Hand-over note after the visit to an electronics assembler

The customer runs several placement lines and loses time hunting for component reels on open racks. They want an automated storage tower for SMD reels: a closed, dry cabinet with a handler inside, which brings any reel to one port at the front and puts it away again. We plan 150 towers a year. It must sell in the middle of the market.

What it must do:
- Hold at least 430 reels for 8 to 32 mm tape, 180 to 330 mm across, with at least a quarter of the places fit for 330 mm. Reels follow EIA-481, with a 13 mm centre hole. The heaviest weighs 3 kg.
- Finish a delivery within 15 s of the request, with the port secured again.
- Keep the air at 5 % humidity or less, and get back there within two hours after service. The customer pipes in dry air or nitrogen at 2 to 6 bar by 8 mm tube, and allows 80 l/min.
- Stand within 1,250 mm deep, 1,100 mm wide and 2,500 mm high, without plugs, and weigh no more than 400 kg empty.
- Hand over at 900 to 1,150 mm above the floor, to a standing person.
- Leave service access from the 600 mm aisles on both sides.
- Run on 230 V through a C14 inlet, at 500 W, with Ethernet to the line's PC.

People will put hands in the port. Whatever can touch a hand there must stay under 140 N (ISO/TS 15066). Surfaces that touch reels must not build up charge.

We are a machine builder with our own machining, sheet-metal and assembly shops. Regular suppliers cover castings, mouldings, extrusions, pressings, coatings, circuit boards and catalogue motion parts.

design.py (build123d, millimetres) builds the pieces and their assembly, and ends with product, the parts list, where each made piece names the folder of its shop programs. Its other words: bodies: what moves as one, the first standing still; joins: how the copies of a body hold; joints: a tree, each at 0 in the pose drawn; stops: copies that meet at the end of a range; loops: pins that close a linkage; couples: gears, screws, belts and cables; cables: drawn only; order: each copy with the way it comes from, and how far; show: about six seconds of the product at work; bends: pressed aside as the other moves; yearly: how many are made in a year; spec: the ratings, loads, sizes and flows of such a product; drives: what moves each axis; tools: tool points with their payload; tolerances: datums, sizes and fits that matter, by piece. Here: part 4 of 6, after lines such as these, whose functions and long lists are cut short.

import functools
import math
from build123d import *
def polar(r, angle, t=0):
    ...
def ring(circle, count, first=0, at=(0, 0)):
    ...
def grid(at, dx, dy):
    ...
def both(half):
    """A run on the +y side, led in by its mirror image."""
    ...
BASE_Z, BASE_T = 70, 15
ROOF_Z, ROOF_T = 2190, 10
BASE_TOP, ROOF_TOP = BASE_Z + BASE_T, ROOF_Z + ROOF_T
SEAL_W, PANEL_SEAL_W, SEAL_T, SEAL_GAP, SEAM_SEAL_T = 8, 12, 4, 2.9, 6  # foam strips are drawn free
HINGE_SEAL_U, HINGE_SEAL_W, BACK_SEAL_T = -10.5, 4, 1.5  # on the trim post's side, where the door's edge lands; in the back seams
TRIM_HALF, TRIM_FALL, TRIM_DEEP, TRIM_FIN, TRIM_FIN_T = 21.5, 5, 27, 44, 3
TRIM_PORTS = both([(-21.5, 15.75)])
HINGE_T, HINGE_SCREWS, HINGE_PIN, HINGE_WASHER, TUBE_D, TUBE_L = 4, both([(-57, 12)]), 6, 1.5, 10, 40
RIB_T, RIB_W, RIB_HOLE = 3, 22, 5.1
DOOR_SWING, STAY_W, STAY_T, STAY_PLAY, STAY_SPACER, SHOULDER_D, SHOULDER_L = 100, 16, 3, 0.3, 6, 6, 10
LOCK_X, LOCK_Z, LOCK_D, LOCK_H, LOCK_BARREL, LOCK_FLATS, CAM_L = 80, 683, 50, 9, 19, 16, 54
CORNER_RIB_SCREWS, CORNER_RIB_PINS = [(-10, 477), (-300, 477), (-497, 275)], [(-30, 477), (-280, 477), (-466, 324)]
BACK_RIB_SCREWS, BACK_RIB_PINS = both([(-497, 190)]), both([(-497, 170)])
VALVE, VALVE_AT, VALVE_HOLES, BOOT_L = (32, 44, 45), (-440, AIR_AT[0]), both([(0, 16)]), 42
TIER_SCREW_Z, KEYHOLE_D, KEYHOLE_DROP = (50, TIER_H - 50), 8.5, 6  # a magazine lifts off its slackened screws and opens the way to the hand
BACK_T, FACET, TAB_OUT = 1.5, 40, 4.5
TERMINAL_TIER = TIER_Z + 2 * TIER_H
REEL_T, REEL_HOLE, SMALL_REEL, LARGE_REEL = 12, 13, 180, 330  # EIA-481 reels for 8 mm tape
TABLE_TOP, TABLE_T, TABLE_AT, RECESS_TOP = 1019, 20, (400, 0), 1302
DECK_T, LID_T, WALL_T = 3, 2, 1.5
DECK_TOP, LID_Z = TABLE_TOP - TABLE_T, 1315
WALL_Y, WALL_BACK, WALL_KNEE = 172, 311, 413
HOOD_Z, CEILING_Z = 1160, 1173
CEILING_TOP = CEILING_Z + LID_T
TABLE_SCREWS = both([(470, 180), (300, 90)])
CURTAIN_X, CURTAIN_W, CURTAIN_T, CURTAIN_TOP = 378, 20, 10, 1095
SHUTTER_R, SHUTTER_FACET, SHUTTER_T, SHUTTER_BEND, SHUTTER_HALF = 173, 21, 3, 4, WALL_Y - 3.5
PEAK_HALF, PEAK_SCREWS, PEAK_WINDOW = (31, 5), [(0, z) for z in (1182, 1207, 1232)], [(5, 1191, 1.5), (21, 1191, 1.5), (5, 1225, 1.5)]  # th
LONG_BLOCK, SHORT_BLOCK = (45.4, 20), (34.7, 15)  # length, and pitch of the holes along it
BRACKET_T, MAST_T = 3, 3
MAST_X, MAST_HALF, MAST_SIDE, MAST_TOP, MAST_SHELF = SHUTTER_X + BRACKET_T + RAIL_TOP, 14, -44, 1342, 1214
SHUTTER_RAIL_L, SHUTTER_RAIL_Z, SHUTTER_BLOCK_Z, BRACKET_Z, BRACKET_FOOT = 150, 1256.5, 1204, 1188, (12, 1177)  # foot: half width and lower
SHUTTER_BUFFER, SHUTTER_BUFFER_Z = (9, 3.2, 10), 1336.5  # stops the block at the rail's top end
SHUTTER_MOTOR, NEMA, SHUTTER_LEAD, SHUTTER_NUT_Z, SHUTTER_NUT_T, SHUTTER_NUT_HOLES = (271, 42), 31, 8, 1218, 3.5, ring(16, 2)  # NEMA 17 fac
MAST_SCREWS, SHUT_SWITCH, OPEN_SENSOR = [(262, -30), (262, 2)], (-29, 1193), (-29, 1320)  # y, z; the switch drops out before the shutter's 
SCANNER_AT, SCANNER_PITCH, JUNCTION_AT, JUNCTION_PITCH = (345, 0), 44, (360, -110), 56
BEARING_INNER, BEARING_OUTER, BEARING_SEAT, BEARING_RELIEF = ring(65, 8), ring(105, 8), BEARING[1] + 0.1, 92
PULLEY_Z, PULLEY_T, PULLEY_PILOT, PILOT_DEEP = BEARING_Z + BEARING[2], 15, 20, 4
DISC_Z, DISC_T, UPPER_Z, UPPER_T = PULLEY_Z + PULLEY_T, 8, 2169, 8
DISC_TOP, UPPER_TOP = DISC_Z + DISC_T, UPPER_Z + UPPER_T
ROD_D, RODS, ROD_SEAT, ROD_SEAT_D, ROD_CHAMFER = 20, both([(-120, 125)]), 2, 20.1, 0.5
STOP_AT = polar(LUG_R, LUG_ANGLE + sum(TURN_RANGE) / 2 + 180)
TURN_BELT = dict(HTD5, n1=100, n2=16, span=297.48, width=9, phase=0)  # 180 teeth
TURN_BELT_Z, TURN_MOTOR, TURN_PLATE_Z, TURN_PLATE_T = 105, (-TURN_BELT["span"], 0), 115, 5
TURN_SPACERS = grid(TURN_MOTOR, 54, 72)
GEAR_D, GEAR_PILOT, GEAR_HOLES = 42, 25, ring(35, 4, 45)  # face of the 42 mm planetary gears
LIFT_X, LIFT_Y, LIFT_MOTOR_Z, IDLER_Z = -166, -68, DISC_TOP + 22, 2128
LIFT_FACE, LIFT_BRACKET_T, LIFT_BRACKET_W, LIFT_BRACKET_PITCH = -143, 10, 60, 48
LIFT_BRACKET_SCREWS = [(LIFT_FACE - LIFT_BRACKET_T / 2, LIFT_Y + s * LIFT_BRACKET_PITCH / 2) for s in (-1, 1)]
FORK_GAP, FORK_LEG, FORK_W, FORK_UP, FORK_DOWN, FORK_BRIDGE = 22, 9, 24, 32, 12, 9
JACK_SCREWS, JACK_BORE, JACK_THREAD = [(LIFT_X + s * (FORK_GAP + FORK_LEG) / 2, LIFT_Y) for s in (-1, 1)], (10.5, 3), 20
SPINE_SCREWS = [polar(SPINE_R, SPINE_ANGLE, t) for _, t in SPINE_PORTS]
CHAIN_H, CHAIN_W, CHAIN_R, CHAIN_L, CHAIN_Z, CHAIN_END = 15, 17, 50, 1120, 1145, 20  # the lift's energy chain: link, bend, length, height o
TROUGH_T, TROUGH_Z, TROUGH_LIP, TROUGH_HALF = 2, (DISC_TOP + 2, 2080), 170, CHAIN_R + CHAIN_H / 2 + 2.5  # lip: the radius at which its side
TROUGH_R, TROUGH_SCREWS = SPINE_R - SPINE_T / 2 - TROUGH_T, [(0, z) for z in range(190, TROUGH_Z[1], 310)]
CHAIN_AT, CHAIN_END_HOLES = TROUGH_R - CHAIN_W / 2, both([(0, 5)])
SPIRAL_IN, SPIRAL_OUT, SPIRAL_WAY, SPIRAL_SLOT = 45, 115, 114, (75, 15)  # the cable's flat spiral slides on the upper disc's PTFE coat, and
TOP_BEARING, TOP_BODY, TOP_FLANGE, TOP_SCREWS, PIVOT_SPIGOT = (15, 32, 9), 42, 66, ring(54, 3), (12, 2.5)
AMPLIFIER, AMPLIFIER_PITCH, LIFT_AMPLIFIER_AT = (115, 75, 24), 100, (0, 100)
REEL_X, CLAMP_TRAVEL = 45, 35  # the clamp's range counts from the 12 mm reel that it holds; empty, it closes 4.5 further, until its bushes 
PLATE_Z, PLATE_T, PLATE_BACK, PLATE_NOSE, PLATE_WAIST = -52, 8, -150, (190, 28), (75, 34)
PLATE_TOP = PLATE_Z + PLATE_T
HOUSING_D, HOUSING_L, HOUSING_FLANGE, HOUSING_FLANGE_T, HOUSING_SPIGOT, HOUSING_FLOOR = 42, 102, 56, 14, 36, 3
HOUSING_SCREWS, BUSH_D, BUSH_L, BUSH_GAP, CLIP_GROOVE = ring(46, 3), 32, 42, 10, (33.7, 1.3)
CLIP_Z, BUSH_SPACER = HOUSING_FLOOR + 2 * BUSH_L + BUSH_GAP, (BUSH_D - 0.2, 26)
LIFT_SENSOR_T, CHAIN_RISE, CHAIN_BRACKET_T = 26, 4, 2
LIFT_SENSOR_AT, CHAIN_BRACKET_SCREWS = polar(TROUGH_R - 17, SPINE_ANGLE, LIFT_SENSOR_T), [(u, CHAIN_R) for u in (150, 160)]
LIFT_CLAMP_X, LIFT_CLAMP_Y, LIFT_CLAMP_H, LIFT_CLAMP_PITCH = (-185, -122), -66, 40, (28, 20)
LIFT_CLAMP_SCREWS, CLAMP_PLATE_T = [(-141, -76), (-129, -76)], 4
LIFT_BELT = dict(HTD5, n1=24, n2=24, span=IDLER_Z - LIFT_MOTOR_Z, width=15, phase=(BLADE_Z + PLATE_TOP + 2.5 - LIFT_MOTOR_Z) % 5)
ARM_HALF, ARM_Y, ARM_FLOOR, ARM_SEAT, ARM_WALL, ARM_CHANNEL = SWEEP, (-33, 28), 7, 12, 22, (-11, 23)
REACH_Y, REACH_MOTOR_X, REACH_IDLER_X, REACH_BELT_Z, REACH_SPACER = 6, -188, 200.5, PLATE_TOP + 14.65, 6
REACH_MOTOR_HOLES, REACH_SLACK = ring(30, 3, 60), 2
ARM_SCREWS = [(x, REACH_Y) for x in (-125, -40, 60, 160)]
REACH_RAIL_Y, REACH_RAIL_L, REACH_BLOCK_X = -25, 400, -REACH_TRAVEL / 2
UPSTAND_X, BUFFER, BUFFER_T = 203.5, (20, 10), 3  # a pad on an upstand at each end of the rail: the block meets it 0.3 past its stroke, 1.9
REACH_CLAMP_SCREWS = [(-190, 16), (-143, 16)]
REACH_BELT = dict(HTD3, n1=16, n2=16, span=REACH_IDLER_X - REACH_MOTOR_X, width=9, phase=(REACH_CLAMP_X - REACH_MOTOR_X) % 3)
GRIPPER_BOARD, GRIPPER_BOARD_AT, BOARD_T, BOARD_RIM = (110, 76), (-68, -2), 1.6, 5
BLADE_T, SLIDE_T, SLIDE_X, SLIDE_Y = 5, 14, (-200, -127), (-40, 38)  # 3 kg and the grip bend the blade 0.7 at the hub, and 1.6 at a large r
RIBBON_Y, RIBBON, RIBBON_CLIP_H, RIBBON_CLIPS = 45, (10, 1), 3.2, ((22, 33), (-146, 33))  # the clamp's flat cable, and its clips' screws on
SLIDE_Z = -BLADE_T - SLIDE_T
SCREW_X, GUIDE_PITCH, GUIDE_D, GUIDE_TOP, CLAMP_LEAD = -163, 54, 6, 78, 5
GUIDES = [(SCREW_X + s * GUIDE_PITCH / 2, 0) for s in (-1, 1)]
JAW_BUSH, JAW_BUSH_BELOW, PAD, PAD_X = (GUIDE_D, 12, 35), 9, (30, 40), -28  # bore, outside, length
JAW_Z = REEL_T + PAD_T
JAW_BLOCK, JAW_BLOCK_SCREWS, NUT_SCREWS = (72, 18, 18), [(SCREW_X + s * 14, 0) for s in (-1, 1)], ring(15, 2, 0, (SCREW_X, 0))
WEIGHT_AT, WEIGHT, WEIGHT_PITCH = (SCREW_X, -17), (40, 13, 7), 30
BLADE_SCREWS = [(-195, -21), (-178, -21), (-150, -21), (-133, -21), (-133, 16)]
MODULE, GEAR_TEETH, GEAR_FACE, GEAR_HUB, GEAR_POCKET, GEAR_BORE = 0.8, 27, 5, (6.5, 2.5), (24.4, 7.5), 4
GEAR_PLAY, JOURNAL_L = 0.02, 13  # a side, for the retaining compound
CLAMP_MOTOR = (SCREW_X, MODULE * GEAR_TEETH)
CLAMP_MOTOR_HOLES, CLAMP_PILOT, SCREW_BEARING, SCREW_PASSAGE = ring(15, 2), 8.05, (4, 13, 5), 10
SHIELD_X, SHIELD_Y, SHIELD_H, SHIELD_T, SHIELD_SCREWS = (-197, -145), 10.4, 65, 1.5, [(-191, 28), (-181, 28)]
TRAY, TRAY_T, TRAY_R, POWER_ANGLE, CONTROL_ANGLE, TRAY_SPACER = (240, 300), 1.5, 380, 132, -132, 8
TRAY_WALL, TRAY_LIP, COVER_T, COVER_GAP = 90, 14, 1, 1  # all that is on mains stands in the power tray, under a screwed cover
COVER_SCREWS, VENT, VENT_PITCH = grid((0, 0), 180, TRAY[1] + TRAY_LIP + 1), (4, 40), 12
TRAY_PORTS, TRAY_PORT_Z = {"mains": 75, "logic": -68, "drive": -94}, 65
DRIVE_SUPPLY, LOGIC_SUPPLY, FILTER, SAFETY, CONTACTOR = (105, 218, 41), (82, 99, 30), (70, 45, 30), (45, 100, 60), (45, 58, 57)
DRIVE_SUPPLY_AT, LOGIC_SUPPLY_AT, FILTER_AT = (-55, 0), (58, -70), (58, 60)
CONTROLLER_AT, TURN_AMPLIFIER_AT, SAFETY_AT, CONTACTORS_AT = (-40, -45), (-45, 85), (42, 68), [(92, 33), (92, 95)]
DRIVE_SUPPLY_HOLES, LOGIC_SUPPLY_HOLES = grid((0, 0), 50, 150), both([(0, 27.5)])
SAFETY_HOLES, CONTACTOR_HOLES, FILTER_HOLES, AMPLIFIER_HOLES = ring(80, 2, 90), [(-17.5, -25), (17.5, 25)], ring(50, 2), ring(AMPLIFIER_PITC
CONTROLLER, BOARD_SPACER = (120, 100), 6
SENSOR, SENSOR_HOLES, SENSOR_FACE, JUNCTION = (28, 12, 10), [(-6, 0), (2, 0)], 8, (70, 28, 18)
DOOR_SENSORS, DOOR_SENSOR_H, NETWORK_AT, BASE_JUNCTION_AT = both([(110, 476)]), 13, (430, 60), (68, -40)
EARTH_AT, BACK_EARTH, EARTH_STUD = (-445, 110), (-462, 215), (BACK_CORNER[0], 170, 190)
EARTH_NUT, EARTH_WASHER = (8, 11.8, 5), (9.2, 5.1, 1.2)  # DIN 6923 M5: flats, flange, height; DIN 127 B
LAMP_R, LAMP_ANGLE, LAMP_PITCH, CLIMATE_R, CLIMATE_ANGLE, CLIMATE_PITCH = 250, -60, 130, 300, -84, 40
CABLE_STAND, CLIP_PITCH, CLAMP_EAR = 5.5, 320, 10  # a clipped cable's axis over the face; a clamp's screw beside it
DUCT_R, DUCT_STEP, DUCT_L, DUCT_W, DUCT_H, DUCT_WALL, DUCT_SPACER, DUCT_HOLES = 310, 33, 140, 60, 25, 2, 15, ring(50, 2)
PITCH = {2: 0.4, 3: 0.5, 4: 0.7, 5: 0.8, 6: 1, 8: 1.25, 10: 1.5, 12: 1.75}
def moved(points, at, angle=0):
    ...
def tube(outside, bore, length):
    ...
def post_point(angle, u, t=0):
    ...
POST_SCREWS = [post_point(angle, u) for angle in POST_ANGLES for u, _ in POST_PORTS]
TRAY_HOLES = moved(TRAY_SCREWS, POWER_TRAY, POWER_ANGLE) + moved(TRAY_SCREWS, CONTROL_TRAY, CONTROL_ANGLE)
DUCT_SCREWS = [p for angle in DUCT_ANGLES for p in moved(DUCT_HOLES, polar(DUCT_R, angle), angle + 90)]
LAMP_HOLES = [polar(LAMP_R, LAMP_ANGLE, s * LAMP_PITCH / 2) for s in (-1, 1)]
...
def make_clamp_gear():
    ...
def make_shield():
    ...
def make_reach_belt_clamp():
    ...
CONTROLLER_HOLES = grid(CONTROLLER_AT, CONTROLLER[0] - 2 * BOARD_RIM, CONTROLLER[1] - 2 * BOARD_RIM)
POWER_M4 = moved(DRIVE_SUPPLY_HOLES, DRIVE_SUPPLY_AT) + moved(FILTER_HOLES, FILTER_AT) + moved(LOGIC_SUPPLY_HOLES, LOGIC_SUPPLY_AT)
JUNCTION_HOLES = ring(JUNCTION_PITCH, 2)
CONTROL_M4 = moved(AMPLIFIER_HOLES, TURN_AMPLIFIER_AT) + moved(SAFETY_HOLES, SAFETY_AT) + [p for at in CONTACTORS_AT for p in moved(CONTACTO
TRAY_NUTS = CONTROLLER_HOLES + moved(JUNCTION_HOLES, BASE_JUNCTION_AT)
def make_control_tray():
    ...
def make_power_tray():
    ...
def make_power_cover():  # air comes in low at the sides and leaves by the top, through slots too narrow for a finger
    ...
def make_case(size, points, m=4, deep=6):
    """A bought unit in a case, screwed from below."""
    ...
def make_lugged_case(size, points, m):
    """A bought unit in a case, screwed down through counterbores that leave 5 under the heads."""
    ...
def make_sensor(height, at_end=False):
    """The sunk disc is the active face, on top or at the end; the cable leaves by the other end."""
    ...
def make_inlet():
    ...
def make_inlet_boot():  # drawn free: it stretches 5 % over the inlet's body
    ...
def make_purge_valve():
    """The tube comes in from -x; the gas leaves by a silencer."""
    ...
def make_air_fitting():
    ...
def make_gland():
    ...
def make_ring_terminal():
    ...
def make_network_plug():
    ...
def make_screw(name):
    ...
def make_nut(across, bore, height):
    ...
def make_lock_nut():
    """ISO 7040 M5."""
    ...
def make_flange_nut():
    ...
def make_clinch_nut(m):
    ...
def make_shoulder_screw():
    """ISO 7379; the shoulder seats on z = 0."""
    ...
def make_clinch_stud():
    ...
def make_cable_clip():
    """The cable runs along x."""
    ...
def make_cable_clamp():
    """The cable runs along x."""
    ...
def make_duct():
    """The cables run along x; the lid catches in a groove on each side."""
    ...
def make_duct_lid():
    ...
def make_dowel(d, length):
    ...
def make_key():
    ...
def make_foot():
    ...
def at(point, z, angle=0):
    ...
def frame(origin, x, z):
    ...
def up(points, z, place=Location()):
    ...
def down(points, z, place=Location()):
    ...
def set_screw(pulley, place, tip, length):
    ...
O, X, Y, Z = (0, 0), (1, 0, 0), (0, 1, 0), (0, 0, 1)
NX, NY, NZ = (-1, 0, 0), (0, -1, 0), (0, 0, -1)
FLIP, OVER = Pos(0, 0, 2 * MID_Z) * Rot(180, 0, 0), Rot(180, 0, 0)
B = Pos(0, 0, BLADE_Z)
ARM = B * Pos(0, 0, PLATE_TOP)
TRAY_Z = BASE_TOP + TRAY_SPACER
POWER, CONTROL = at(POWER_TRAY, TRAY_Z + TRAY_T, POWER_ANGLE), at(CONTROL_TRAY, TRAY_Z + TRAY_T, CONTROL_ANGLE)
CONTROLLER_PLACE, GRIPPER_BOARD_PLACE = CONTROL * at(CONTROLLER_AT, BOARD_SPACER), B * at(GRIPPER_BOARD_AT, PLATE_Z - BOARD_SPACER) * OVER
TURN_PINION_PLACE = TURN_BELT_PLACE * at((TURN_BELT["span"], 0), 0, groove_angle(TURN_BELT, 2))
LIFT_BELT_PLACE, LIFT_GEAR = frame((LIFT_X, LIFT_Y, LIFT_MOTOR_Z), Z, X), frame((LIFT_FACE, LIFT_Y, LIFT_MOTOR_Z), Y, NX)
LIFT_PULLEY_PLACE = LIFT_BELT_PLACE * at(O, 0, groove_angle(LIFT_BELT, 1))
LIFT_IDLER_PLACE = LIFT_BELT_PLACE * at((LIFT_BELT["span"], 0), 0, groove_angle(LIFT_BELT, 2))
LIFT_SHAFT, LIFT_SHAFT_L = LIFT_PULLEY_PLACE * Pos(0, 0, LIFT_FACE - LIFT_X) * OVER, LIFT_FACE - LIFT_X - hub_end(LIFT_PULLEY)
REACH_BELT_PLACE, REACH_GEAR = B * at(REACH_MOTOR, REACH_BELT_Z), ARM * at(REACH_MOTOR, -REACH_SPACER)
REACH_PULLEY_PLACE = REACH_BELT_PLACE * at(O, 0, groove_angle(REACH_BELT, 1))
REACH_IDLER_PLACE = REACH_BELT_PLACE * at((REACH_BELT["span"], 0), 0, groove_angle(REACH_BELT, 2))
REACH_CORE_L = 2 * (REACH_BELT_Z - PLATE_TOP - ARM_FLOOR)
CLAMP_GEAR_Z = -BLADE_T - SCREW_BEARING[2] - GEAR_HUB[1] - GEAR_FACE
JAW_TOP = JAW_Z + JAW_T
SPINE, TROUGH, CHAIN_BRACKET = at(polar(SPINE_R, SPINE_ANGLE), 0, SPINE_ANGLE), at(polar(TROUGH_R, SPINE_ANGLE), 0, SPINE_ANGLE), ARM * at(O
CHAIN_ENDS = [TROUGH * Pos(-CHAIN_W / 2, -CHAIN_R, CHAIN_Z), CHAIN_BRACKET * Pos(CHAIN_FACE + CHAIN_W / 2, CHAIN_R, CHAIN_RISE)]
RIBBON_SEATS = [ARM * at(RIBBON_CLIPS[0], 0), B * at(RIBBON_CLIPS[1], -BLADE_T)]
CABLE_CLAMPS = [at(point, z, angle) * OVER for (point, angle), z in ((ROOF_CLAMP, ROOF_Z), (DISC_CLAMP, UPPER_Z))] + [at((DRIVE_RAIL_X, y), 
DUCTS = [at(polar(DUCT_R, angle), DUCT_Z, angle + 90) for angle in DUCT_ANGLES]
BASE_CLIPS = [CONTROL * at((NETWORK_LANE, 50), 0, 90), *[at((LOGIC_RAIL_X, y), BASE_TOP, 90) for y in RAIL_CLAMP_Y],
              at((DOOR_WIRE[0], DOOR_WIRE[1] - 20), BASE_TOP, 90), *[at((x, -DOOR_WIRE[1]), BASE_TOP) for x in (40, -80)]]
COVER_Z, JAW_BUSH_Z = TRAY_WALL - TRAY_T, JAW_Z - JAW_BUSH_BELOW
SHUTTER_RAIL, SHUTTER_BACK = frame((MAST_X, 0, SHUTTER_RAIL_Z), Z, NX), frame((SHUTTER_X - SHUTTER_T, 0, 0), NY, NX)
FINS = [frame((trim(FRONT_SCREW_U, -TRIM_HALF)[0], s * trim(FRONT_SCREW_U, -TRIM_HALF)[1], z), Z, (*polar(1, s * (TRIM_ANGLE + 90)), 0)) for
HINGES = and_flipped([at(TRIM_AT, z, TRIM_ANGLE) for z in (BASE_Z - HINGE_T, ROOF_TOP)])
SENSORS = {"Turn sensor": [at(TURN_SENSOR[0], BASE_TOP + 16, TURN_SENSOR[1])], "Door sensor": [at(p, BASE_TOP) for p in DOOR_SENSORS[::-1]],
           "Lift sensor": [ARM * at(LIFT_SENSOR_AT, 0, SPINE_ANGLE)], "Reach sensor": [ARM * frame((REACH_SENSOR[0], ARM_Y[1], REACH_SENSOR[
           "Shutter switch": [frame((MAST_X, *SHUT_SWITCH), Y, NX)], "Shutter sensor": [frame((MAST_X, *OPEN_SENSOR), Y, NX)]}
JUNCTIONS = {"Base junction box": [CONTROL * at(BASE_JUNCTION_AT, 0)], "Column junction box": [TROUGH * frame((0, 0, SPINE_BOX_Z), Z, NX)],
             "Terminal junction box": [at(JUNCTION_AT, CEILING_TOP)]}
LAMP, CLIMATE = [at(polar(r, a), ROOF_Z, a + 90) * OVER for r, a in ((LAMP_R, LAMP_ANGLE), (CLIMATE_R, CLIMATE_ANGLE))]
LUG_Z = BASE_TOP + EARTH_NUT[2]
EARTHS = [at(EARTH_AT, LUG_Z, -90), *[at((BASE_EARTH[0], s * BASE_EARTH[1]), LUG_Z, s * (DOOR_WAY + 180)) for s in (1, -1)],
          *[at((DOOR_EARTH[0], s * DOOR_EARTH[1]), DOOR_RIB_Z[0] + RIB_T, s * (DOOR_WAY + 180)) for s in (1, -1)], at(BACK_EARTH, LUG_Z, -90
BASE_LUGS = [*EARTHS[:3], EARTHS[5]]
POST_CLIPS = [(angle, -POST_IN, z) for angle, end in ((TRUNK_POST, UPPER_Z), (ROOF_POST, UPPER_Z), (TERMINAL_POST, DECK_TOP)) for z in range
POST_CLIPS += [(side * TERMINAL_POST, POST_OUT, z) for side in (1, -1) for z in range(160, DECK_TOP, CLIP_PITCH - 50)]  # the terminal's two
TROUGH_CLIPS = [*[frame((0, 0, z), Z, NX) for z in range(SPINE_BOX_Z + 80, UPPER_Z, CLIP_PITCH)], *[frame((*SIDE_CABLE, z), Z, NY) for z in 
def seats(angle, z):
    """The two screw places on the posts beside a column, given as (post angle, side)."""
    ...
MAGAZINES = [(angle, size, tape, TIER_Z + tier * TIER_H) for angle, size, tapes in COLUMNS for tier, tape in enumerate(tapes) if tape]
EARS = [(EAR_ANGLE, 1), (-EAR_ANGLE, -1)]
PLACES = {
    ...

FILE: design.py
    "Lift idler": [LIFT_IDLER_PLACE], "Lift idler core": [LIFT_IDLER_PLACE], "Idler fork": [at((LIFT_X, LIFT_Y), IDLER_Z)], "Lift amplifier": [at(LIFT_AMPLIFIER_AT, DISC_TOP)],
    "Centring plug": [at(O, DISC_TOP)], "Slot grommet": [at(SLOT_PLACE[0], UPPER_Z, SPIRAL_WAY)], "Chain trough": [TROUGH], "Chain end": CHAIN_ENDS, "Chain bracket": [CHAIN_BRACKET], "Ribbon clip": RIBBON_SEATS,
    "Carriage plate": [B * at(O, PLATE_Z)], "Bush housing": up(RODS, PLATE_Z, B), "Bush spacer": up(RODS, PLATE_Z + HOUSING_FLOOR + BUSH_L, B), "Circlip": up(RODS, PLATE_Z + CLIP_Z + 0.05, B),
    "Lift ball bush": up(RODS, PLATE_Z + HOUSING_FLOOR, B) + up(RODS, PLATE_Z + CLIP_Z - BUSH_L, B),
    "Lift belt clamp": [ARM], "Lift clamp plate": [ARM * frame((LIFT_X, LIFT_BACK, LIFT_CLAMP_H / 2), X, NY)],
    "Gripper board": [GRIPPER_BOARD_PLACE], "Gripper board spacer": up(GRIPPER_BOARD_HOLES, -BOARD_SPACER, GRIPPER_BOARD_PLACE),
    "Arm": [ARM], "Reach rail": up([(0, REACH_RAIL_Y)], ARM_SEAT, ARM), "Reach rail block": up([(REACH_BLOCK_X, REACH_RAIL_Y)], ARM_SEAT, ARM),
    "Reach buffer": [ARM * frame((s * UPSTAND_X, *BUFFER_AT), Y, (-s, 0, 0)) for s in (-1, 1)],
    "Reach gearbox": [REACH_GEAR], "Reach motor": [REACH_GEAR * Pos(0, 0, -20)], "Reach encoder": [REACH_GEAR * Pos(0, 0, -36)], "Reach motor spacer": up(REACH_MOTOR_HOLES, 0, REACH_GEAR),
    "Reach shaft": [REACH_PULLEY_PLACE * Pos(0, 0, PLATE_TOP - REACH_SPACER - REACH_BELT_Z)], "Reach pulley": [REACH_PULLEY_PLACE], "Reach belt": [REACH_BELT_PLACE],
    "Reach idler": [REACH_IDLER_PLACE], "Reach idler core": [REACH_IDLER_PLACE], "Reach belt clamp": [B * at(O, SLIDE_Z)],
    "Slide": [B * at(O, SLIDE_Z)], "Blade": [B * at(O, -BLADE_T)], "Guide rod": up(GUIDES, SLIDE_Z, B), "Shield": [B * at(O, -BLADE_T)],
    "Screw bearing inner ring": up([SCREW_AT], -BLADE_T - SCREW_BEARING[2], B), "Screw bearing outer ring": up([SCREW_AT], -BLADE_T - SCREW_BEARING[2], B),
    "Clamp lead screw": [B * at(SCREW_AT, -BLADE_T, 90)], "Clamp nut": up([SCREW_AT], JAW_TOP + JAW_BLOCK[2], B),
    "Clamp gear": [B * at(p, CLAMP_GEAR_Z, 90) for p in (SCREW_AT, CLAMP_MOTOR)],
    "Clamp gearbox": down([CLAMP_MOTOR], -BLADE_T, B), "Clamp motor": down([CLAMP_MOTOR], 22 - BLADE_T, B), "Clamp encoder": down([CLAMP_MOTOR], 54 - BLADE_T, B), "Clamp shaft": [B * at(CLAMP_MOTOR, -BLADE_T, 90) * OVER],
    "Upper jaw": [B * at(O, JAW_Z)], "Jaw pad": up([(PAD_X, 0)], REEL_T, B), "Jaw block": up([SCREW_AT], JAW_TOP, B), "Jaw ball bush": up(GUIDES, JAW_BUSH_Z, B),
    "Jaw stop ring": up(GUIDES, JAW_BUSH_Z + JAW_BUSH[2] + CLAMP_TRAVEL, B), "Jaw weight": up([WEIGHT_AT], JAW_TOP, B),
    "Power tray": [POWER * Pos(0, 0, -TRAY_T)], "Power cover": [POWER * Pos(0, 0, COVER_Z)], "Cover nut": down(COVER_SCREWS, COVER_Z - TRAY_T, POWER),
    "Tray grommet": [POWER * frame((x, TRAY[1] / 2 - TRAY_T, TRAY_PORT_Z), X, Y) for x in TRAY_PORTS.values()],
    "Control tray": [CONTROL * Pos(0, 0, -TRAY_T)], "Safety controller": [CONTROL * at(SAFETY_AT, 0)], "Contactor": up(CONTACTORS_AT, 0, CONTROL), "Tray spacer": up(TRAY_HOLES, BASE_TOP), "Tray nut": down(TRAY_NUTS, -TRAY_T, CONTROL),
    "Drive supply": [POWER * at(DRIVE_SUPPLY_AT, 0)], "Logic supply": [POWER * at(LOGIC_SUPPLY_AT, 0)], "Line filter": [POWER * at(FILTER_AT, 0)],
    "Turn amplifier": [CONTROL * at(TURN_AMPLIFIER_AT, 0)], "Controller board": [CONTROLLER_PLACE], "Controller spacer": up(CONTROLLER_HOLES, 0, CONTROL),
    "Lamp": [LAMP], "Climate sensor": [CLIMATE], "Earth terminal": EARTHS, "Base gland": up([NETWORK_AT], BASE_TOP), "Network plug": [at((400, 322), 0, 180)],
    "Earth stud": [frame(EARTH_STUD, NZ, X)], "Earth stud nut": [p * Pos(0, 0, -EARTH_NUT[2]) for p in BASE_LUGS], "Earth washer": [p * Pos(0, 0, 1) for p in BASE_LUGS],
    "Earth nut": [*[p * Pos(0, 0, -RIB_T) * OVER for p in EARTHS[3:5]], EARTHS[6] * Pos(0, 0, 1), *[p * Pos(0, 0, 1 + EARTH_WASHER[2]) for p in BASE_LUGS]],
    "Post clip": [frame((*post_point(angle, u), z), Z, (*polar(math.copysign(1, u), angle), 0)) for angle, u, z in POST_CLIPS],
    "Cable duct": DUCTS, "Cable duct lid": [place * Pos(0, 0, DUCT_H) for place in DUCTS], "Duct spacer": up(DUCT_SCREWS, BASE_TOP), "Base clip": BASE_CLIPS,
    "Trough clip": [TROUGH * place for place in TROUGH_CLIPS], "Cable clamp": CABLE_CLAMPS,
    **SENSORS, **JUNCTIONS,
}
# Set screws, stay pins and all screws on the column, the carriage, the gripper and the shutter go in with medium thread lock.
SCREWS = {
    "Post screw": ("ISO7380 M6x30", down(POST_SCREWS, BASE_Z) + up(POST_SCREWS, ROOF_TOP)),
    "Hinge plate screw": ("ISO7380 M5x16", [s for k, p in enumerate(HINGES) for s in (up(TRIM_PORTS + HINGE_SCREWS, HINGE_T, p) if k % 2 else down(TRIM_PORTS + HINGE_SCREWS, 0, p))]),
    "Front panel screw": ("ISO7380 M4x8", [p * Pos(0, 0, TRIM_FIN_T) for p in FINS]),
    "Rib screw": ("ISO7380 M5x20", down(both(CORNER_RIB_SCREWS) + BACK_RIB_SCREWS, BASE_Z)),
    "Rib locating screw": ("ISO7380 M5x20", up(both(CORNER_RIB_PINS) + BACK_RIB_PINS, ROOF_TOP)),
    "Roof plug": ("ISO4026 M10x10", up(ROOF_PLUGS, ROOF_TOP)),
    "Magazine screw": ("ISO7380 M4x6", [p * Pos(0, 0, BACK_T) for a, size, _, z in MAGAZINES for h in TIER_SCREW_Z for p in seats([(a + s * size["half"], s) for s in (1, -1)], z + h)]),
    "Terminal screw": ("ISO7380 M4x8", [p * Pos(0, 0, t) for h, t in zip(TIER_SCREW_Z, (DECK_T, LID_T)) for p in seats(EARS, TERMINAL_TIER + h)]),
    "Table screw": ("ISO7380 M5x16", down(TABLE_SCREWS, DECK_TOP - DECK_T)),
    "Table pin screw": ("ISO7380 M3x16", down([TABLE_AT], DECK_TOP)),
    "Curtain screw": ("ISO7380 M3x8", down(both([(CURTAIN_X, WALL_Y + CURTAIN_T / 2)]), DECK_TOP - DECK_T)),
    "Scanner screw": ("ISO7380 M3x6", down(ring(SCANNER_PITCH, 2, 90, SCANNER_AT), CEILING_Z)),
    "Mast screw": ("ISO7380 M4x8", up(MAST_SCREWS, CEILING_TOP + MAST_T)),
    "Shutter rail screw": ("ISO4762 M3x8", up([(x, 0) for x in SHUTTER_RAIL_HOLES], 3.5, SHUTTER_RAIL)),
    "Shutter motor screw": ("ISO7380 M3x6", up(grid(SHUTTER_MOTOR, NEMA, NEMA), MAST_SHELF)),
    "Shutter nut screw with thread lock": ("ISO7380 M3x6", up(moved(SHUTTER_NUT_HOLES, SHUTTER_MOTOR), NUT_SEAT + BRACKET_T)),
    "Shutter bracket screw": ("ISO10642 M3x6", up(SHUTTER_BLOCK_HOLES, -SHUTTER_T, SHUTTER_BACK)),
    "Shutter screw": ("ISO7380 M3x6", up(PEAK_SCREWS, 0.5, SHUTTER_BACK)),
    "Shutter buffer screw": ("ISO7380 M3x14", up([O], SHUTTER_BUFFER[2], PLACES["Shutter buffer"][0])),
    "Turn bearing screw": ("ISO4762 M5x20", up(BEARING_OUTER, PULLEY_Z - 5.4)),
    "Turn gear screw": ("ISO7380 M4x12", down(moved(GEAR_HOLES, TURN_MOTOR), TURN_PLATE_Z)),
    "Turn pinion set screw": ("ISO4026 M4x5", set_screw(TURN_PINION, TURN_PINION_PLACE, TURN_PINION["bore"] / 2 - FLAT, 5)),
    "Motor plate screw": ("ISO4762 M6x45", up(TURN_SPACERS, TURN_PLATE_Z + TURN_PLATE_T)),
    "Stop post screw": ("ISO7380 M6x30", down([STOP_AT], BASE_Z)),
    "Column screw": ("ISO4762 M5x35", up(BEARING_INNER, DISC_TOP)),
    "Rod screw": ("ISO10642 M8x25", down(RODS, DISC_Z) + up(RODS, UPPER_TOP)),
    "Spine screw": ("ISO10642 M5x20", down(SPINE_SCREWS, DISC_Z) + up(SPINE_SCREWS, UPPER_TOP)),
    "Centring plug screw": ("ISO7380 M5x25", up([O], DISC_TOP + PLUG_HEAD[1])),
    "Trough screw": ("ISO10642 M3x10", up(TROUGH_SCREWS, 0, TROUGH * frame((0, 0, 0), NY, NX))),
    "Chain end screw": ("ISO7380 M3x6", [place * frame((side * (CHAIN_W / 2 + t), 0, CHAIN_END / 2 + z), Y, (side, 0, 0))
                                         for place, side, t in zip(CHAIN_ENDS, (1, -1), (TROUGH_T, CHAIN_BRACKET_T)) for _, z in CHAIN_END_HOLES]),
    "Chain bracket screw": ("ISO7380 M4x10", up(CHAIN_BRACKET_SCREWS, CHAIN_BRACKET_T, CHAIN_BRACKET)),
    "Ribbon clip screw": ("ISO7380 M3x10", [place * Pos(0, 0, RIBBON_CLIP_H) for place in RIBBON_SEATS]),
    "Cable clamp screw": ("ISO7380 M3x8", [place * Pos(0, CLAMP_EAR, 2) for place in CABLE_CLAMPS]),
    "Lift bracket screw": ("ISO10642 M5x20", down(LIFT_BRACKET_SCREWS, DISC_Z)),
    "Lift gear screw": ("ISO7380 M4x16", up(GEAR_HOLES, LIFT_BRACKET_T, LIFT_GEAR)),
    "Lift pulley set screw": ("ISO4026 M5x6", set_screw(LIFT_PULLEY, LIFT_PULLEY_PLACE, LIFT_PULLEY["bore"] / 2 + KEY_OUT, 6)),
    "Lift amplifier screw": ("ISO10642 M4x12", down(moved(AMPLIFIER_HOLES, LIFT_AMPLIFIER_AT), DISC_Z)),
    "Idler axle screw": ("ISO4762 M6x40", [frame((LIFT_X + FORK_GAP / 2 + FORK_LEG, LIFT_Y, IDLER_Z), Y, X)]),
    "Belt tension screw with nylon patch": ("ISO7380 M5x25", up(JACK_SCREWS, UPPER_TOP - JACK_BORE[1])),
    "Top pivot screw": ("ISO10642 M6x16", down([O], UPPER_Z)),
    "Top housing screw": ("ISO7380 M4x12", up(TOP_SCREWS, ROOF_TOP + 4)),
    "Bush housing screw": ("ISO7380 M4x16", down(HOUSING_HOLES, PLATE_Z, B)),
    "Lift clamp screw": ("ISO10642 M5x20", down(LIFT_CLAMP_SCREWS, PLATE_Z, B)),
    "Clamp plate screw": ("ISO7380 M4x12", up(grid(O, *LIFT_CLAMP_PITCH), CLAMP_PLATE_T, PLACES["Lift clamp plate"][0])),
    "Gripper board screw": ("ISO7380 M3x12", up(GRIPPER_BOARD_HOLES, BOARD_T, GRIPPER_BOARD_PLACE)),
    "Arm screw": ("ISO10642 M4x12", up(ARM_SCREWS, ARM_FLOOR, ARM)),
    "Reach rail screw": ("ISO4762 M3x10", up([(x, REACH_RAIL_Y) for x in REACH_RAIL_HOLES], ARM_SEAT + 3.5, ARM)),
    "Reach motor screw": ("ISO7380 M3x20", up(moved(REACH_MOTOR_HOLES, REACH_MOTOR), ARM_FLOOR, ARM)),
    "Reach pulley set screw": ("ISO4026 M3x4", set_screw(REACH_PULLEY, REACH_PULLEY_PLACE, REACH_PULLEY["bore"] / 2 - FLAT, 4)),
    "Reach idler screw": ("ISO7380 M3x20", up([REACH_IDLER], ARM_FLOOR + REACH_CORE_L, ARM)),
    "Slide screw": ("ISO4762 M3x12", up(SLIDE_BLOCK_HOLES + REACH_CLAMP_SCREWS, -BLADE_T - 5, B)),
    "Blade screw": ("ISO10642 M3x12", up(BLADE_SCREWS, 0, B)),
    "Clamp motor screw": ("ISO4762 M2x8", down(moved(CLAMP_MOTOR_HOLES, CLAMP_MOTOR), SLIDE_Z + GEAR_POCKET[1] + 2, B)),
    "Shield screw": ("ISO7380 M3x6", up(SHIELD_SCREWS, SHIELD_T - BLADE_T, B)),
    "Jaw screw": ("ISO10642 M3x10", down(JAW_BLOCK_SCREWS, JAW_Z, B) + up(WEIGHT_SCREWS, JAW_TOP + WEIGHT[2], B)),
    "Clamp nut screw": ("ISO7380 M3x8", up(NUT_SCREWS, JAW_TOP + JAW_BLOCK[2] + 3.5, B)),
    "Tray screw": ("ISO7380 M4x20", up(TRAY_HOLES, TRAY_Z + TRAY_T)),
    "Unit screw with nylon patch": ("ISO7380 M4x6", down(POWER_M4, -TRAY_T, POWER) + down(CONTROL_M4, -TRAY_T, CONTROL)),
    "Cover screw": ("ISO7380 M4x8", up(COVER_SCREWS, COVER_Z + COVER_T, POWER)),
    "Valve screw": ("ISO4762 M3x12", up(moved(VALVE_HOLES, VALVE_AT), BASE_TOP + 5)),
    "Controller screw": ("ISO7380 M3x12", up(CONTROLLER_HOLES, BOARD_SPACER + BOARD_T, CONTROL)),
    "Roof unit screw": ("ISO7380 M4x12", down(LAMP_HOLES + CLIMATE_HOLES, ROOF_Z - 5)),
    "Earth screw": ("ISO7380 M5x12", [p * Pos(0, 0, 1) for p in EARTHS[3:5]]),
    "Earth stud screw": ("ISO7380 M5x30", [p * Pos(0, 0, BASE_Z - LUG_Z) * OVER for p in BASE_LUGS]),
    "Duct screw": ("ISO7380 M4x25", [screw for place in DUCTS for screw in up(DUCT_HOLES, DUCT_WALL, place)]),
    **{f"{name} screw": ({"Turn sensor": "ISO4762 M3x30", "Shutter switch": "ISO4762 M3x8", "Shutter sensor": "ISO4762 M3x8"}.get(name, "ISO4762 M3x10"), [s for p in places for s in up(SENSOR_HOLES, 5, p)]) for name, places in SENSORS.items()},
    **{f"{name} screw": ("ISO4762 M3x12" if "Column" in name else "ISO4762 M3x10", up(JUNCTION_HOLES, 5, places[0])) for name, places in JUNCTIONS.items()},
}
PLACES.update({name: places for name, (_, places) in SCREWS.items()})


def copies(name, piece):
    return [place * piece for place in PLACES[name]]


def screws(name):
    return copies(name, make_screw(SCREWS[name][0]))


if __name__ == "__main__":
    top_sensor, end_sensor, junction_box = make_sensor(SENSOR[2]), make_sensor(SENSOR[2], at_end=True), make_lugged_case(JUNCTION, JUNCTION_HOLES, 3)
    assembly = Compound(children=[
        *copies("Base plate", make_base_plate()),  # Base plate
        *copies("Roof plate", make_roof_plate()),  # Roof plate
        *copies("Levelling foot", make_foot()),  # Levelling foot
        *copies("Foot nut", make_nut(18, 12, 10.8)),  # Foot nut
        *copies("Post", make_post()),  # Post
        *copies("Trim post", make_trim_post()),  # Trim post
        *copies("Hinge plate", make_hinge_plate()),  # Hinge plate
        *copies("Hinge pin", make_dowel(HINGE_PIN, 24)),  # Hinge pin
        *copies("Hinge washer", tube(9.5, 6.2, HINGE_WASHER)),  # Hinge washer
        *copies("Lower front panel", make_lower_front_panel()),  # Lower front panel

        *copies("Upper front panel", make_upper_front_panel()),  # Upper front panel
        *copies("Front rib", make_front_rib()),  # Front rib
        *copies("Clinch nut", make_clinch_nut(4)),  # Clinch nut
        *copies("Front edge trim", make_front_edge_trim()),  # Front edge trim
        *copies("Door", make_door()),  # Door
        *copies("Door rib", make_door_rib()),  # Door rib
        *copies("Door stile", make_door_stile()),  # Door stile
        *copies("Door stay", make_door_stay()),  # Door stay
        *copies("Stay pin", make_shoulder_screw()),  # Stay pin
        *copies("Stay pin nut", make_lock_nut()),  # Stay pin nut
        *copies("Stay pin spacer", tube(12, 6.4, STAY_SPACER)),  # Stay pin spacer
        *copies("Stay guide pin", make_shoulder_screw()),  # Stay guide pin
        *copies("Stay guide spacer", tube(12, 6.4, STAY_SPACER)),  # Stay guide spacer
        *copies("Hinge tube", make_hinge_tube()),  # Hinge tube
        *copies("Door seal", make_door_seal()),  # Door seal
        *copies("Panel seal", make_panel_seal()),  # Panel seal
        *copies("Front seal", make_front_seal()),  # Front seal
        *copies("Wall seal", make_seam_seal(SEAM_SEAL_T, SEAL_W, LID_Z - DECK_TOP)),  # Wall seal
        *copies("Seam seal", make_seam_seal(SEAM_SEAL_T, SEAL_W, POST_L)),  # Seam seal
        *copies("Hinge seal", make_seam_seal(SEAM_SEAL_T, HINGE_SEAL_W, TRIM_L)),  # Hinge seal
        *copies("Back seal", make_seam_seal(BACK_SEAL_T, SEAL_W, POST_L)),  # Back seal
        *copies("Lock body", make_lock_body()),  # Lock body
        *copies("Lock plug", make_lock_plug()),  # Lock plug
        *copies("Lock nut", make_nut(22, LOCK_BARREL, 4)),  # Lock nut
        *copies("Lock cam", make_lock_cam()),  # Lock cam
        *copies("Corner panel", make_corner_panel()),  # Corner panel
        *copies("Back panel", make_back_panel()),  # Back panel
        *copies("Back rib", make_back_rib()),  # Back rib
        *copies("Corner rib", make_corner_rib()),  # Corner rib
        *copies("Panel stile", make_panel_stile()),  # Panel stile
        *copies("Rib nut", make_clinch_nut(5)),  # Rib nut
        *copies("Mains inlet", make_inlet()),  # Mains inlet
        *copies("Inlet boot", make_inlet_boot()),  # Inlet boot
        *copies("Purge valve", make_purge_valve()),  # Purge valve
        *copies("Air fitting", make_air_fitting()),  # Air fitting
        *copies("Air fitting nut", make_nut(17, 14, 4)),  # Air fitting nut
        *copies("Large back 16 mm", make_large_back(16)),  # Large back 16 mm
        *copies("Large back 12 mm", make_large_back(12)),  # Large back 12 mm
        *copies("Large back 8 mm", make_large_back(8)),  # Large back 8 mm
        *copies("Small back 8 mm", make_small_back(8)),  # Small back 8 mm
        *copies("Small back 12 mm", make_small_back(12)),  # Small back 12 mm
        *copies("Large back 32 mm", make_large_back(32)),  # Large back 32 mm
        *copies("Large back 24 mm", make_large_back(24)),  # Large back 24 mm
        *copies("Small back 24 mm", make_small_back(24)),  # Small back 24 mm
        *copies("Small back 16 mm", make_small_back(16)),  # Small back 16 mm
        *copies("Small shelf", make_small_shelf()),  # Small shelf
        *copies("Large shelf", make_large_shelf()),  # Large shelf
        *copies("Small reel", make_reel(SMALL_REEL)),  # Small reel
        *copies("Large reel", make_reel(LARGE_REEL)),  # Large reel
        *copies("Terminal deck", make_terminal_deck()),  # Terminal deck
        *copies("Terminal lid", make_terminal_lid()),  # Terminal lid
        *copies("Right wall", make_right_wall()),  # Right wall
        *copies("Left wall", make_left_wall()),  # Left wall
        *copies("Port ceiling", make_port_ceiling()),  # Port ceiling
        *copies("Mast nut", make_clinch_nut(4)),  # Mast nut
        *copies("Ceiling nut", make_clinch_nut(3)),  # Ceiling nut
        *copies("Hood", make_hood()),  # Hood
        *copies("Hood edge trim", make_hood_edge_trim()),  # Hood edge trim
        *copies("Table", make_table()),  # Table
        *copies("Table pin", make_table_pin()),  # Table pin
        *copies("Table sensor", make_table_sensor()),  # Table sensor
        *copies("Table sensor nut", make_nut(13, 8, 4)),  # Table sensor nut
        *copies("Light curtain", make_light_curtain()),  # Light curtain
        *copies("Grommet", make_grommet()),  # Grommet
        *copies("Control plate", make_control_plate()),  # Control plate
        *copies("Stop button body", make_stop_body()),  # Stop button body
        *copies("Stop button head", make_stop_head()),  # Stop button head
        *copies("Stop button contacts", make_stop_contacts()),  # Stop button contacts
        *copies("Stop button nut", tube(29, 22, 6)),  # Stop button nut
        *copies("Push button", make_push_button()),  # Push button
        *copies("Push button nut", make_nut(22, 19, 3)),  # Push button nut
        *copies("Barcode scanner", make_case((40, 56, 28), ring(SCANNER_PITCH, 2, 90), 3)),  # Barcode scanner
        *copies("Shutter edge", make_shutter_edge()),  # Shutter edge
        *copies("Shutter", make_shutter()),  # Shutter
        *copies("Shutter bracket", make_shutter_bracket()),  # Shutter bracket
        *copies("Shutter mast", make_shutter_mast()),  # Shutter mast
        *copies("Shutter buffer", tube(*SHUTTER_BUFFER)),  # Shutter buffer
        *copies("Shutter washer", tube(7, 3.2, 0.5)),  # Shutter washer
        *copies("Shutter rail", make_rail(SHUTTER_RAIL_L, SHUTTER_RAIL_HOLES)),  # Shutter rail
        *copies("Shutter rail block", make_rail_block(*SHORT_BLOCK)),  # Shutter rail block
        *copies("Shutter motor", make_shutter_motor()),  # Shutter motor
        *copies("Shutter lead screw", make_shutter_screw()),  # Shutter lead screw
        *copies("Shutter nut", make_shutter_nut()),  # Shutter nut
        *copies("Turn bearing outer ring", make_bearing_outer_ring()),  # Turn bearing outer ring
        *copies("Turn bearing inner ring", make_bearing_inner_ring()),  # Turn bearing inner ring
        *copies("Turn pulley", make_turn_pulley()),  # Turn pulley
        *copies("Turn belt", make_belt(TURN_BELT)),  # Turn belt
        *copies("Turn pinion", make_pulley(TURN_PINION)),  # Turn pinion
        *copies("Turn motor plate", make_turn_motor_plate()),  # Turn motor plate
        *copies("Motor plate spacer", tube(12, 6.4, TURN_PLATE_Z - BASE_TOP)),  # Motor plate spacer
        *copies("Turn gearbox", make_gearhead(GEAR_D, 45, GEAR_PILOT, 8, 4, GEAR_HOLES, 8)),  # Turn gearbox
        *copies("Turn motor", make_can(45, 27)),  # Turn motor
        *copies("Turn encoder", make_can(38, 11)),  # Turn encoder
        *copies("Turn shaft", make_motor_shaft(8, 30)),  # Turn shaft
        *copies("Stop post", make_stop_post()),  # Stop post
        *copies("Stop buffer", tube(20, 11.6, 15)),  # Stop buffer
        *copies("Sensor spacer", tube(6, 3.2, 16)),  # Sensor spacer
        *copies("Lower disc", make_lower_disc()),  # Lower disc
        *copies("Upper disc", make_upper_disc()),  # Upper disc
        *copies("Lift rod", make_lift_rod()),  # Lift rod
        *copies("Spine", make_spine()),  # Spine
        *copies("Lower lift buffer", tube(32, ROD_D - 0.6, LIFT_BUFFERS[0])),  # Lower lift buffer
        *copies("Upper lift buffer", tube(HOUSING_D, ROD_D - 0.6, LIFT_BUFFERS[1])),  # Upper lift buffer
        *copies("Top pivot", make_top_pivot()),  # Top pivot
        *copies("Top housing", make_top_housing()),  # Top housing
        *copies("Top bearing inner ring", tube(20.4, TOP_BEARING[0], TOP_BEARING[2])),  # Top bearing inner ring
        *copies("Top bearing outer ring", tube(TOP_BEARING[1], 20.5, TOP_BEARING[2])),  # Top bearing outer ring
        *copies("Lift motor bracket", make_lift_motor_bracket()),  # Lift motor bracket
        *copies("Lift gearbox", make_gearhead(GEAR_D, 50, GEAR_PILOT, 12, 4, GEAR_HOLES, 8)),  # Lift gearbox
        *copies("Lift motor", make_can(40, 72)),  # Lift motor
        *copies("Lift brake", make_can(40, 30)),  # Lift brake
        *copies("Lift encoder", make_can(36, 14)),  # Lift encoder
        *copies("Lift shaft", make_motor_shaft(12, LIFT_SHAFT_L, True)),  # Lift shaft
        *copies("Lift key", make_key()),  # Lift key
        *copies("Lift pulley", make_pulley(LIFT_PULLEY)),  # Lift pulley
        *copies("Lift belt", make_belt(LIFT_BELT)),  # Lift belt
        *copies("Lift idler", make_pulley(LIFT_PULLEY, 16)),  # Lift idler
        *copies("Lift idler core", make_idler_core(LIFT_PULLEY, 16, 6, FORK_GAP)),  # Lift idler core
        *copies("Idler fork", make_idler_fork()),  # Idler fork
        *copies("Centring plug", make_centring_plug()),  # Centring plug
        *copies("Slot grommet", make_slot_grommet()),  # Slot grommet
        *copies("Chain trough", make_chain_trough()),  # Chain trough
        *copies("Chain end", make_chain_end()),  # Chain end
        *copies("Chain bracket", make_chain_bracket()),  # Chain bracket
        *copies("Lift amplifier", make_case(AMPLIFIER, AMPLIFIER_HOLES)),  # Lift amplifier
        *copies("Carriage plate", make_carriage_plate()),  # Carriage plate
        *copies("Bush housing", make_bush_housing()),  # Bush housing
        *copies("Bush spacer", make_bush_spacer()),  # Bush spacer
        *copies("Circlip", make_circlip()),  # Circlip
        *copies("Lift ball bush", tube(BUSH_D, ROD_D + 0.04, BUSH_L)),  # Lift ball bush
        *copies("Lift belt clamp", make_lift_belt_clamp()),  # Lift belt clamp
        *copies("Lift clamp plate", make_lift_clamp_plate()),  # Lift clamp plate
        *copies("Ribbon clip", make_ribbon_clip()),  # Ribbon clip
        *copies("Gripper board", make_gripper_board()),  # Gripper board
        *copies("Gripper board spacer", tube(6, 3.2, BOARD_SPACER)),  # Gripper board spacer
        *copies("Arm", make_arm()),  # Arm
        *copies("Reach rail", make_rail(REACH_RAIL_L, REACH_RAIL_HOLES)),  # Reach rail
        *copies("Reach rail block", make_rail_block(*LONG_BLOCK)),  # Reach rail block
        *copies("Reach buffer", make_reach_buffer()),  # Reach buffer
        *copies("Reach gearbox", make_gearhead(GEAR_D, 20, 14, 5, 3, REACH_MOTOR_HOLES, 8)),  # Reach gearbox
        *copies("Reach motor", make_can(42, 16)),  # Reach motor
        *copies("Reach encoder", make_can(34, 6)),  # Reach encoder
        *copies("Reach motor spacer", tube(6, 3.2, REACH_SPACER)),  # Reach motor spacer
        *copies("Reach shaft", make_motor_shaft(5, 26.5)),  # Reach shaft
        *copies("Reach pulley", make_pulley(REACH_PULLEY)),  # Reach pulley
        *copies("Reach belt", make_belt(REACH_BELT)),  # Reach belt
        *copies("Reach idler", make_pulley(REACH_PULLEY, 8)),  # Reach idler
        *copies("Reach idler core", make_idler_core(REACH_PULLEY, 8, 3, REACH_CORE_L)),  # Reach idler core
        *copies("Reach belt clamp", make_reach_belt_clamp()),  # Reach belt clamp
        *copies("Slide", make_slide()),  # Slide
        *copies("Blade", make_blade()),  # Blade
        *copies("Guide rod", make_guide_rod()),  # Guide rod
        *copies("Shield", make_shield()),  # Shield
        *copies("Screw bearing inner ring", tube(6.9, SCREW_BEARING[0], SCREW_BEARING[2])),  # Screw bearing inner ring
        *copies("Screw bearing outer ring", tube(SCREW_BEARING[1], 7, SCREW_BEARING[2])),  # Screw bearing outer ring
        *copies("Clamp lead screw", make_clamp_screw()),  # Clamp lead screw
        *copies("Clamp nut", make_clamp_nut()),  # Clamp nut
        *copies("Clamp gear", make_clamp_gear()),  # Clamp gear
        *copies("Clamp gearbox", make_gearhead(19, 22, 8, GEAR_BORE, 2, CLAMP_MOTOR_HOLES, 4.5)),  # Clamp gearbox
        *copies("Clamp motor", make_can(19, 32)),  # Clamp motor
        *copies("Clamp encoder", make_can(19, 8)),  # Clamp encoder
        *copies("Clamp shaft", make_motor_shaft(GEAR_BORE, JOURNAL_L)),  # Clamp shaft
        *copies("Upper jaw", make_upper_jaw()),  # Upper jaw
        *copies("Jaw pad", make_jaw_pad()),  # Jaw pad
        *copies("Jaw block", make_jaw_block()),  # Jaw block
        *copies("Jaw ball bush", tube(JAW_BUSH[1], GUIDE_D + 0.04, JAW_BUSH[2])),  # Jaw ball bush
        *copies("Jaw stop ring", tube(10, GUIDE_D - 0.03, 3)),  # Jaw stop ring
        *copies("Jaw weight", make_jaw_weight()),  # Jaw weight
        *copies("Power tray", make_power_tray()),  # Power tray
        *copies("Power cover", make_power_cover()),  # Power cover
        *copies("Cover nut", make_clinch_nut(4)),  # Cover nut
        *copies("Tray grommet", make_grommet()),  # Tray grommet
        *copies("Control tray", make_control_tray()),  # Control tray
        *copies("Tray nut", make_clinch_nut(3)),  # Tray nut
        *copies("Tray spacer", tube(8, 4.3, TRAY_SPACER)),  # Tray spacer
        *copies("Drive supply", make_case(DRIVE_SUPPLY, DRIVE_SUPPLY_HOLES)),  # Drive supply
        *copies("Logic supply", make_case(LOGIC_SUPPLY, LOGIC_SUPPLY_HOLES)),  # Logic supply
        *copies("Safety controller", make_case(SAFETY, SAFETY_HOLES)),  # Safety controller
        *copies("Contactor", make_case(CONTACTOR, CONTACTOR_HOLES)),  # Contactor
        *copies("Line filter", make_case(FILTER, FILTER_HOLES)),  # Line filter
        *copies("Turn amplifier", make_case(AMPLIFIER, AMPLIFIER_HOLES)),  # Turn amplifier
        *copies("Controller board", make_controller_board()),  # Controller board
        *copies("Controller spacer", tube(6, 3.2, BOARD_SPACER)),  # Controller spacer
        *copies("Lamp", make_lugged_case((145, 40, 10), ring(LAMP_PITCH, 2), 4)),  # Lamp
        *copies("Climate sensor", make_lugged_case((54, 30, 14), ring(CLIMATE_PITCH, 2), 4)),  # Climate sensor
        *copies("Earth terminal", make_ring_terminal()),  # Earth terminal
        *copies("Earth stud", make_clinch_stud()),  # Earth stud
        *copies("Earth stud nut", make_flange_nut()),  # Earth stud nut
        *copies("Earth washer", tube(*EARTH_WASHER)),  # Earth washer
        *copies("Earth nut", make_lock_nut()),  # Earth nut
        *copies("Cable duct", make_duct()),  # Cable duct
        *copies("Cable duct lid", make_duct_lid()),  # Cable duct lid
        *copies("Duct spacer", tube(8, 4.3, DUCT_SPACER)),  # Duct spacer
        *copies("Base clip", make_cable_clip()),  # Base clip
        *copies("Post clip", make_cable_clip()),  # Post clip
        *copies("Trough clip", make_cable_clip()),  # Trough clip
        *copies("Cable clamp", make_cable_clamp()),  # Cable clamp
        *copies("Base gland", make_gland()),  # Base gland
        *copies("Network plug", make_network_plug()),  # Network plug
        *copies("Turn sensor", top_sensor),  # Turn sensor
        *copies("Door sensor", make_sensor(DOOR_SENSOR_H)),  # Door sensor
        *copies("Lift sensor", end_sensor),  # Lift sensor
        *copies("Reach sensor", end_sensor),  # Reach sensor
        *copies("Shutter switch", top_sensor),  # Shutter switch
        *copies("Shutter sensor", top_sensor),  # Shutter sensor
        *copies("Base junction box", junction_box),  # Base junction box
        *copies("Column junction box", junction_box),  # Column junction box
        *copies("Terminal junction box", junction_box),  # Terminal junction box
        *screws("Post screw"),  # Post screw
        *screws("Hinge plate screw"),  # Hinge plate screw
        *screws("Front panel screw"),  # Front panel screw
        *screws("Rib screw"),  # Rib screw
        *screws("Rib locating screw"),  # Rib locating screw
        *screws("Roof plug"),  # Roof plug
        *screws("Magazine screw"),  # Magazine screw
        *screws("Terminal screw"),  # Terminal screw
        *screws("Table screw"),  # Table screw
        *screws("Table pin screw"),  # Table pin screw
        *screws("Curtain screw"),  # Curtain screw
        *screws("Scanner screw"),  # Scanner screw
        *screws("Mast screw"),  # Mast screw
        *screws("Shutter rail screw"),  # Shutter rail screw
        *screws("Shutter motor screw"),  # Shutter motor screw
        *screws("Shutter nut screw with thread lock"),  # Shutter nut screw with thread lock
        *screws("Shutter screw"),  # Shutter screw
        *screws("Shutter bracket screw"),  # Shutter bracket screw
        *screws("Shutter buffer screw"),  # Shutter buffer screw
        *screws("Turn bearing screw"),  # Turn bearing screw
        *screws("Turn gear screw"),  # Turn gear screw
        *screws("Turn pinion set screw"),  # Turn pinion set screw
        *screws("Motor plate screw"),  # Motor plate screw
        *screws("Stop post screw"),  # Stop post screw
        *screws("Column screw"),  # Column screw
        *screws("Rod screw"),  # Rod screw
        *screws("Spine screw"),  # Spine screw
        *screws("Centring plug screw"),  # Centring plug screw
        *screws("Trough screw"),  # Trough screw
        *screws("Chain end screw"),  # Chain end screw
        *screws("Chain bracket screw"),  # Chain bracket screw
        *screws("Ribbon clip screw"),  # Ribbon clip screw
        *screws("Cable clamp screw"),  # Cable clamp screw
        *screws("Lift bracket screw"),  # Lift bracket screw
        *screws("Lift gear screw"),  # Lift gear screw
        *screws("Lift pulley set screw"),  # Lift pulley set screw
        *screws("Lift amplifier screw"),  # Lift amplifier screw
        *screws("Idler axle screw"),  # Idler axle screw
        *screws("Belt tension screw with nylon patch"),  # Belt tension screw with nylon patch
        *screws("Top pivot screw"),  # Top pivot screw
        *screws("Top housing screw"),  # Top housing screw
        *screws("Bush housing screw"),  # Bush housing screw
        *screws("Lift clamp screw"),  # Lift clamp screw
        *screws("Clamp plate screw"),  # Clamp plate screw
        *screws("Gripper board screw"),  # Gripper board screw
        *screws("Arm screw"),  # Arm screw
        *screws("Reach rail screw"),  # Reach rail screw
        *screws("Reach motor screw"),  # Reach motor screw
        *screws("Reach pulley set screw"),  # Reach pulley set screw
        *screws("Reach idler screw"),  # Reach idler screw
        *screws("Slide screw"),  # Slide screw
        *screws("Blade screw"),  # Blade screw
        *screws("Clamp motor screw"),  # Clamp motor screw
        *screws("Shield screw"),  # Shield screw
        *screws("Jaw screw"),  # Jaw screw
        *screws("Clamp nut screw"),  # Clamp nut screw
        *screws("Tray screw"),  # Tray screw
        *screws("Unit screw with nylon patch"),  # Unit screw with nylon patch
        *screws("Cover screw"),  # Cover screw
        *screws("Valve screw"),  # Valve screw
        *screws("Controller screw"),  # Controller screw
        *screws("Roof unit screw"),  # Roof unit screw
        *screws("Earth screw"),  # Earth screw
        *screws("Earth stud screw"),  # Earth stud screw
        *screws("Duct screw"),  # Duct screw
        *screws("Turn sensor screw"),  # Turn sensor screw
        *screws("Door sensor screw"),  # Door sensor screw
        *screws("Lift sensor screw"),  # Lift sensor screw
        *screws("Reach sensor screw"),  # Reach sensor screw
        *screws("Shutter switch screw"),  # Shutter switch screw
        *screws("Shutter sensor screw"),  # Shutter sensor screw
        *screws("Base junction box screw"),  # Base junction box screw
        *screws("Column junction box screw"),  # Column junction box screw
        *screws("Terminal junction box screw"),  # Terminal junction box screw
    ])


# ---------------------------------------------------------------- pieces
ALUMINIUM, PROFILE, SHEET_AL, DC01, S235, STAINLESS = "aluminium 6061-T6", "aluminium 6063-T6", "aluminium 5052-H32", "steel DC01", "mild steel S235", "stainless steel 304"
WHITE, GREY, SATIN, BLACK = "#dcd8d6 paint", "#bcb9b6 paint", "anodised aluminium", "black anodised aluminium"
BACKS = [name for name in PLACES if " back " in name]


def made(material, finish, *names, **more):
    return {name: {"folder": name.lower().replace(" ", "_"), "material": material, "finish": finish, **more} for name in names}


def part(material, finish, grams, threads=(), **more):
    return {"material": material, "finish": finish, "grams": grams, **({"threads": list(threads)} if threads else {}), **more}


def unit(sold_as, parts):
    return {name: {"bought": sold_as, **entry} for name, entry in parts.items()}


def tapped(m, z0, z1, points=(O,), pitch=None, male=False):
    return [{"male": male, "d": m, "pitch": pitch or PITCH[m], "from": [*p, z0], "to": [*p, z1]} for p in points]


def hub_thread(p):
    z = hub_end(p) + p["neck"] / 2
    return [{"male": False, "d": p["screw"], "pitch": PITCH[p["screw"]], "from": [p["bore"] / 2 + KEY_OUT * (p is LIFT_PULLEY), 0, z], "to": [p["hub"] / 2, 0, z]}]


def belt_name(belt, kind):
    count = len(belt_teeth(belt))
    return f"timing belt HTD {belt['pitch']}M, {belt['width']} wide, {kind}, {count * belt['pitch']} long, {count} teeth"


def pulley_name(p):
    return f"flanged timing pulley HTD {p['belt']['pitch']}M, {p['teeth']} teeth, for a belt {p['belt']['width']} wide, bore {p['bore']}, one set screw"


RUBBER = ("rubber NBR", "black rubber")
PIECES = {
    **made(ALUMINIUM, "aluminium", "Base plate", "Turn pulley", "Turn motor plate", "Lower disc", "Upper disc", "Spine", "Top housing", "Lift motor bracket", "Idler fork", "Carriage plate",
           "Bush housing", "Bush spacer", "Lift belt clamp", "Lift clamp plate", "Arm", "Reach belt clamp", "Centring plug"),
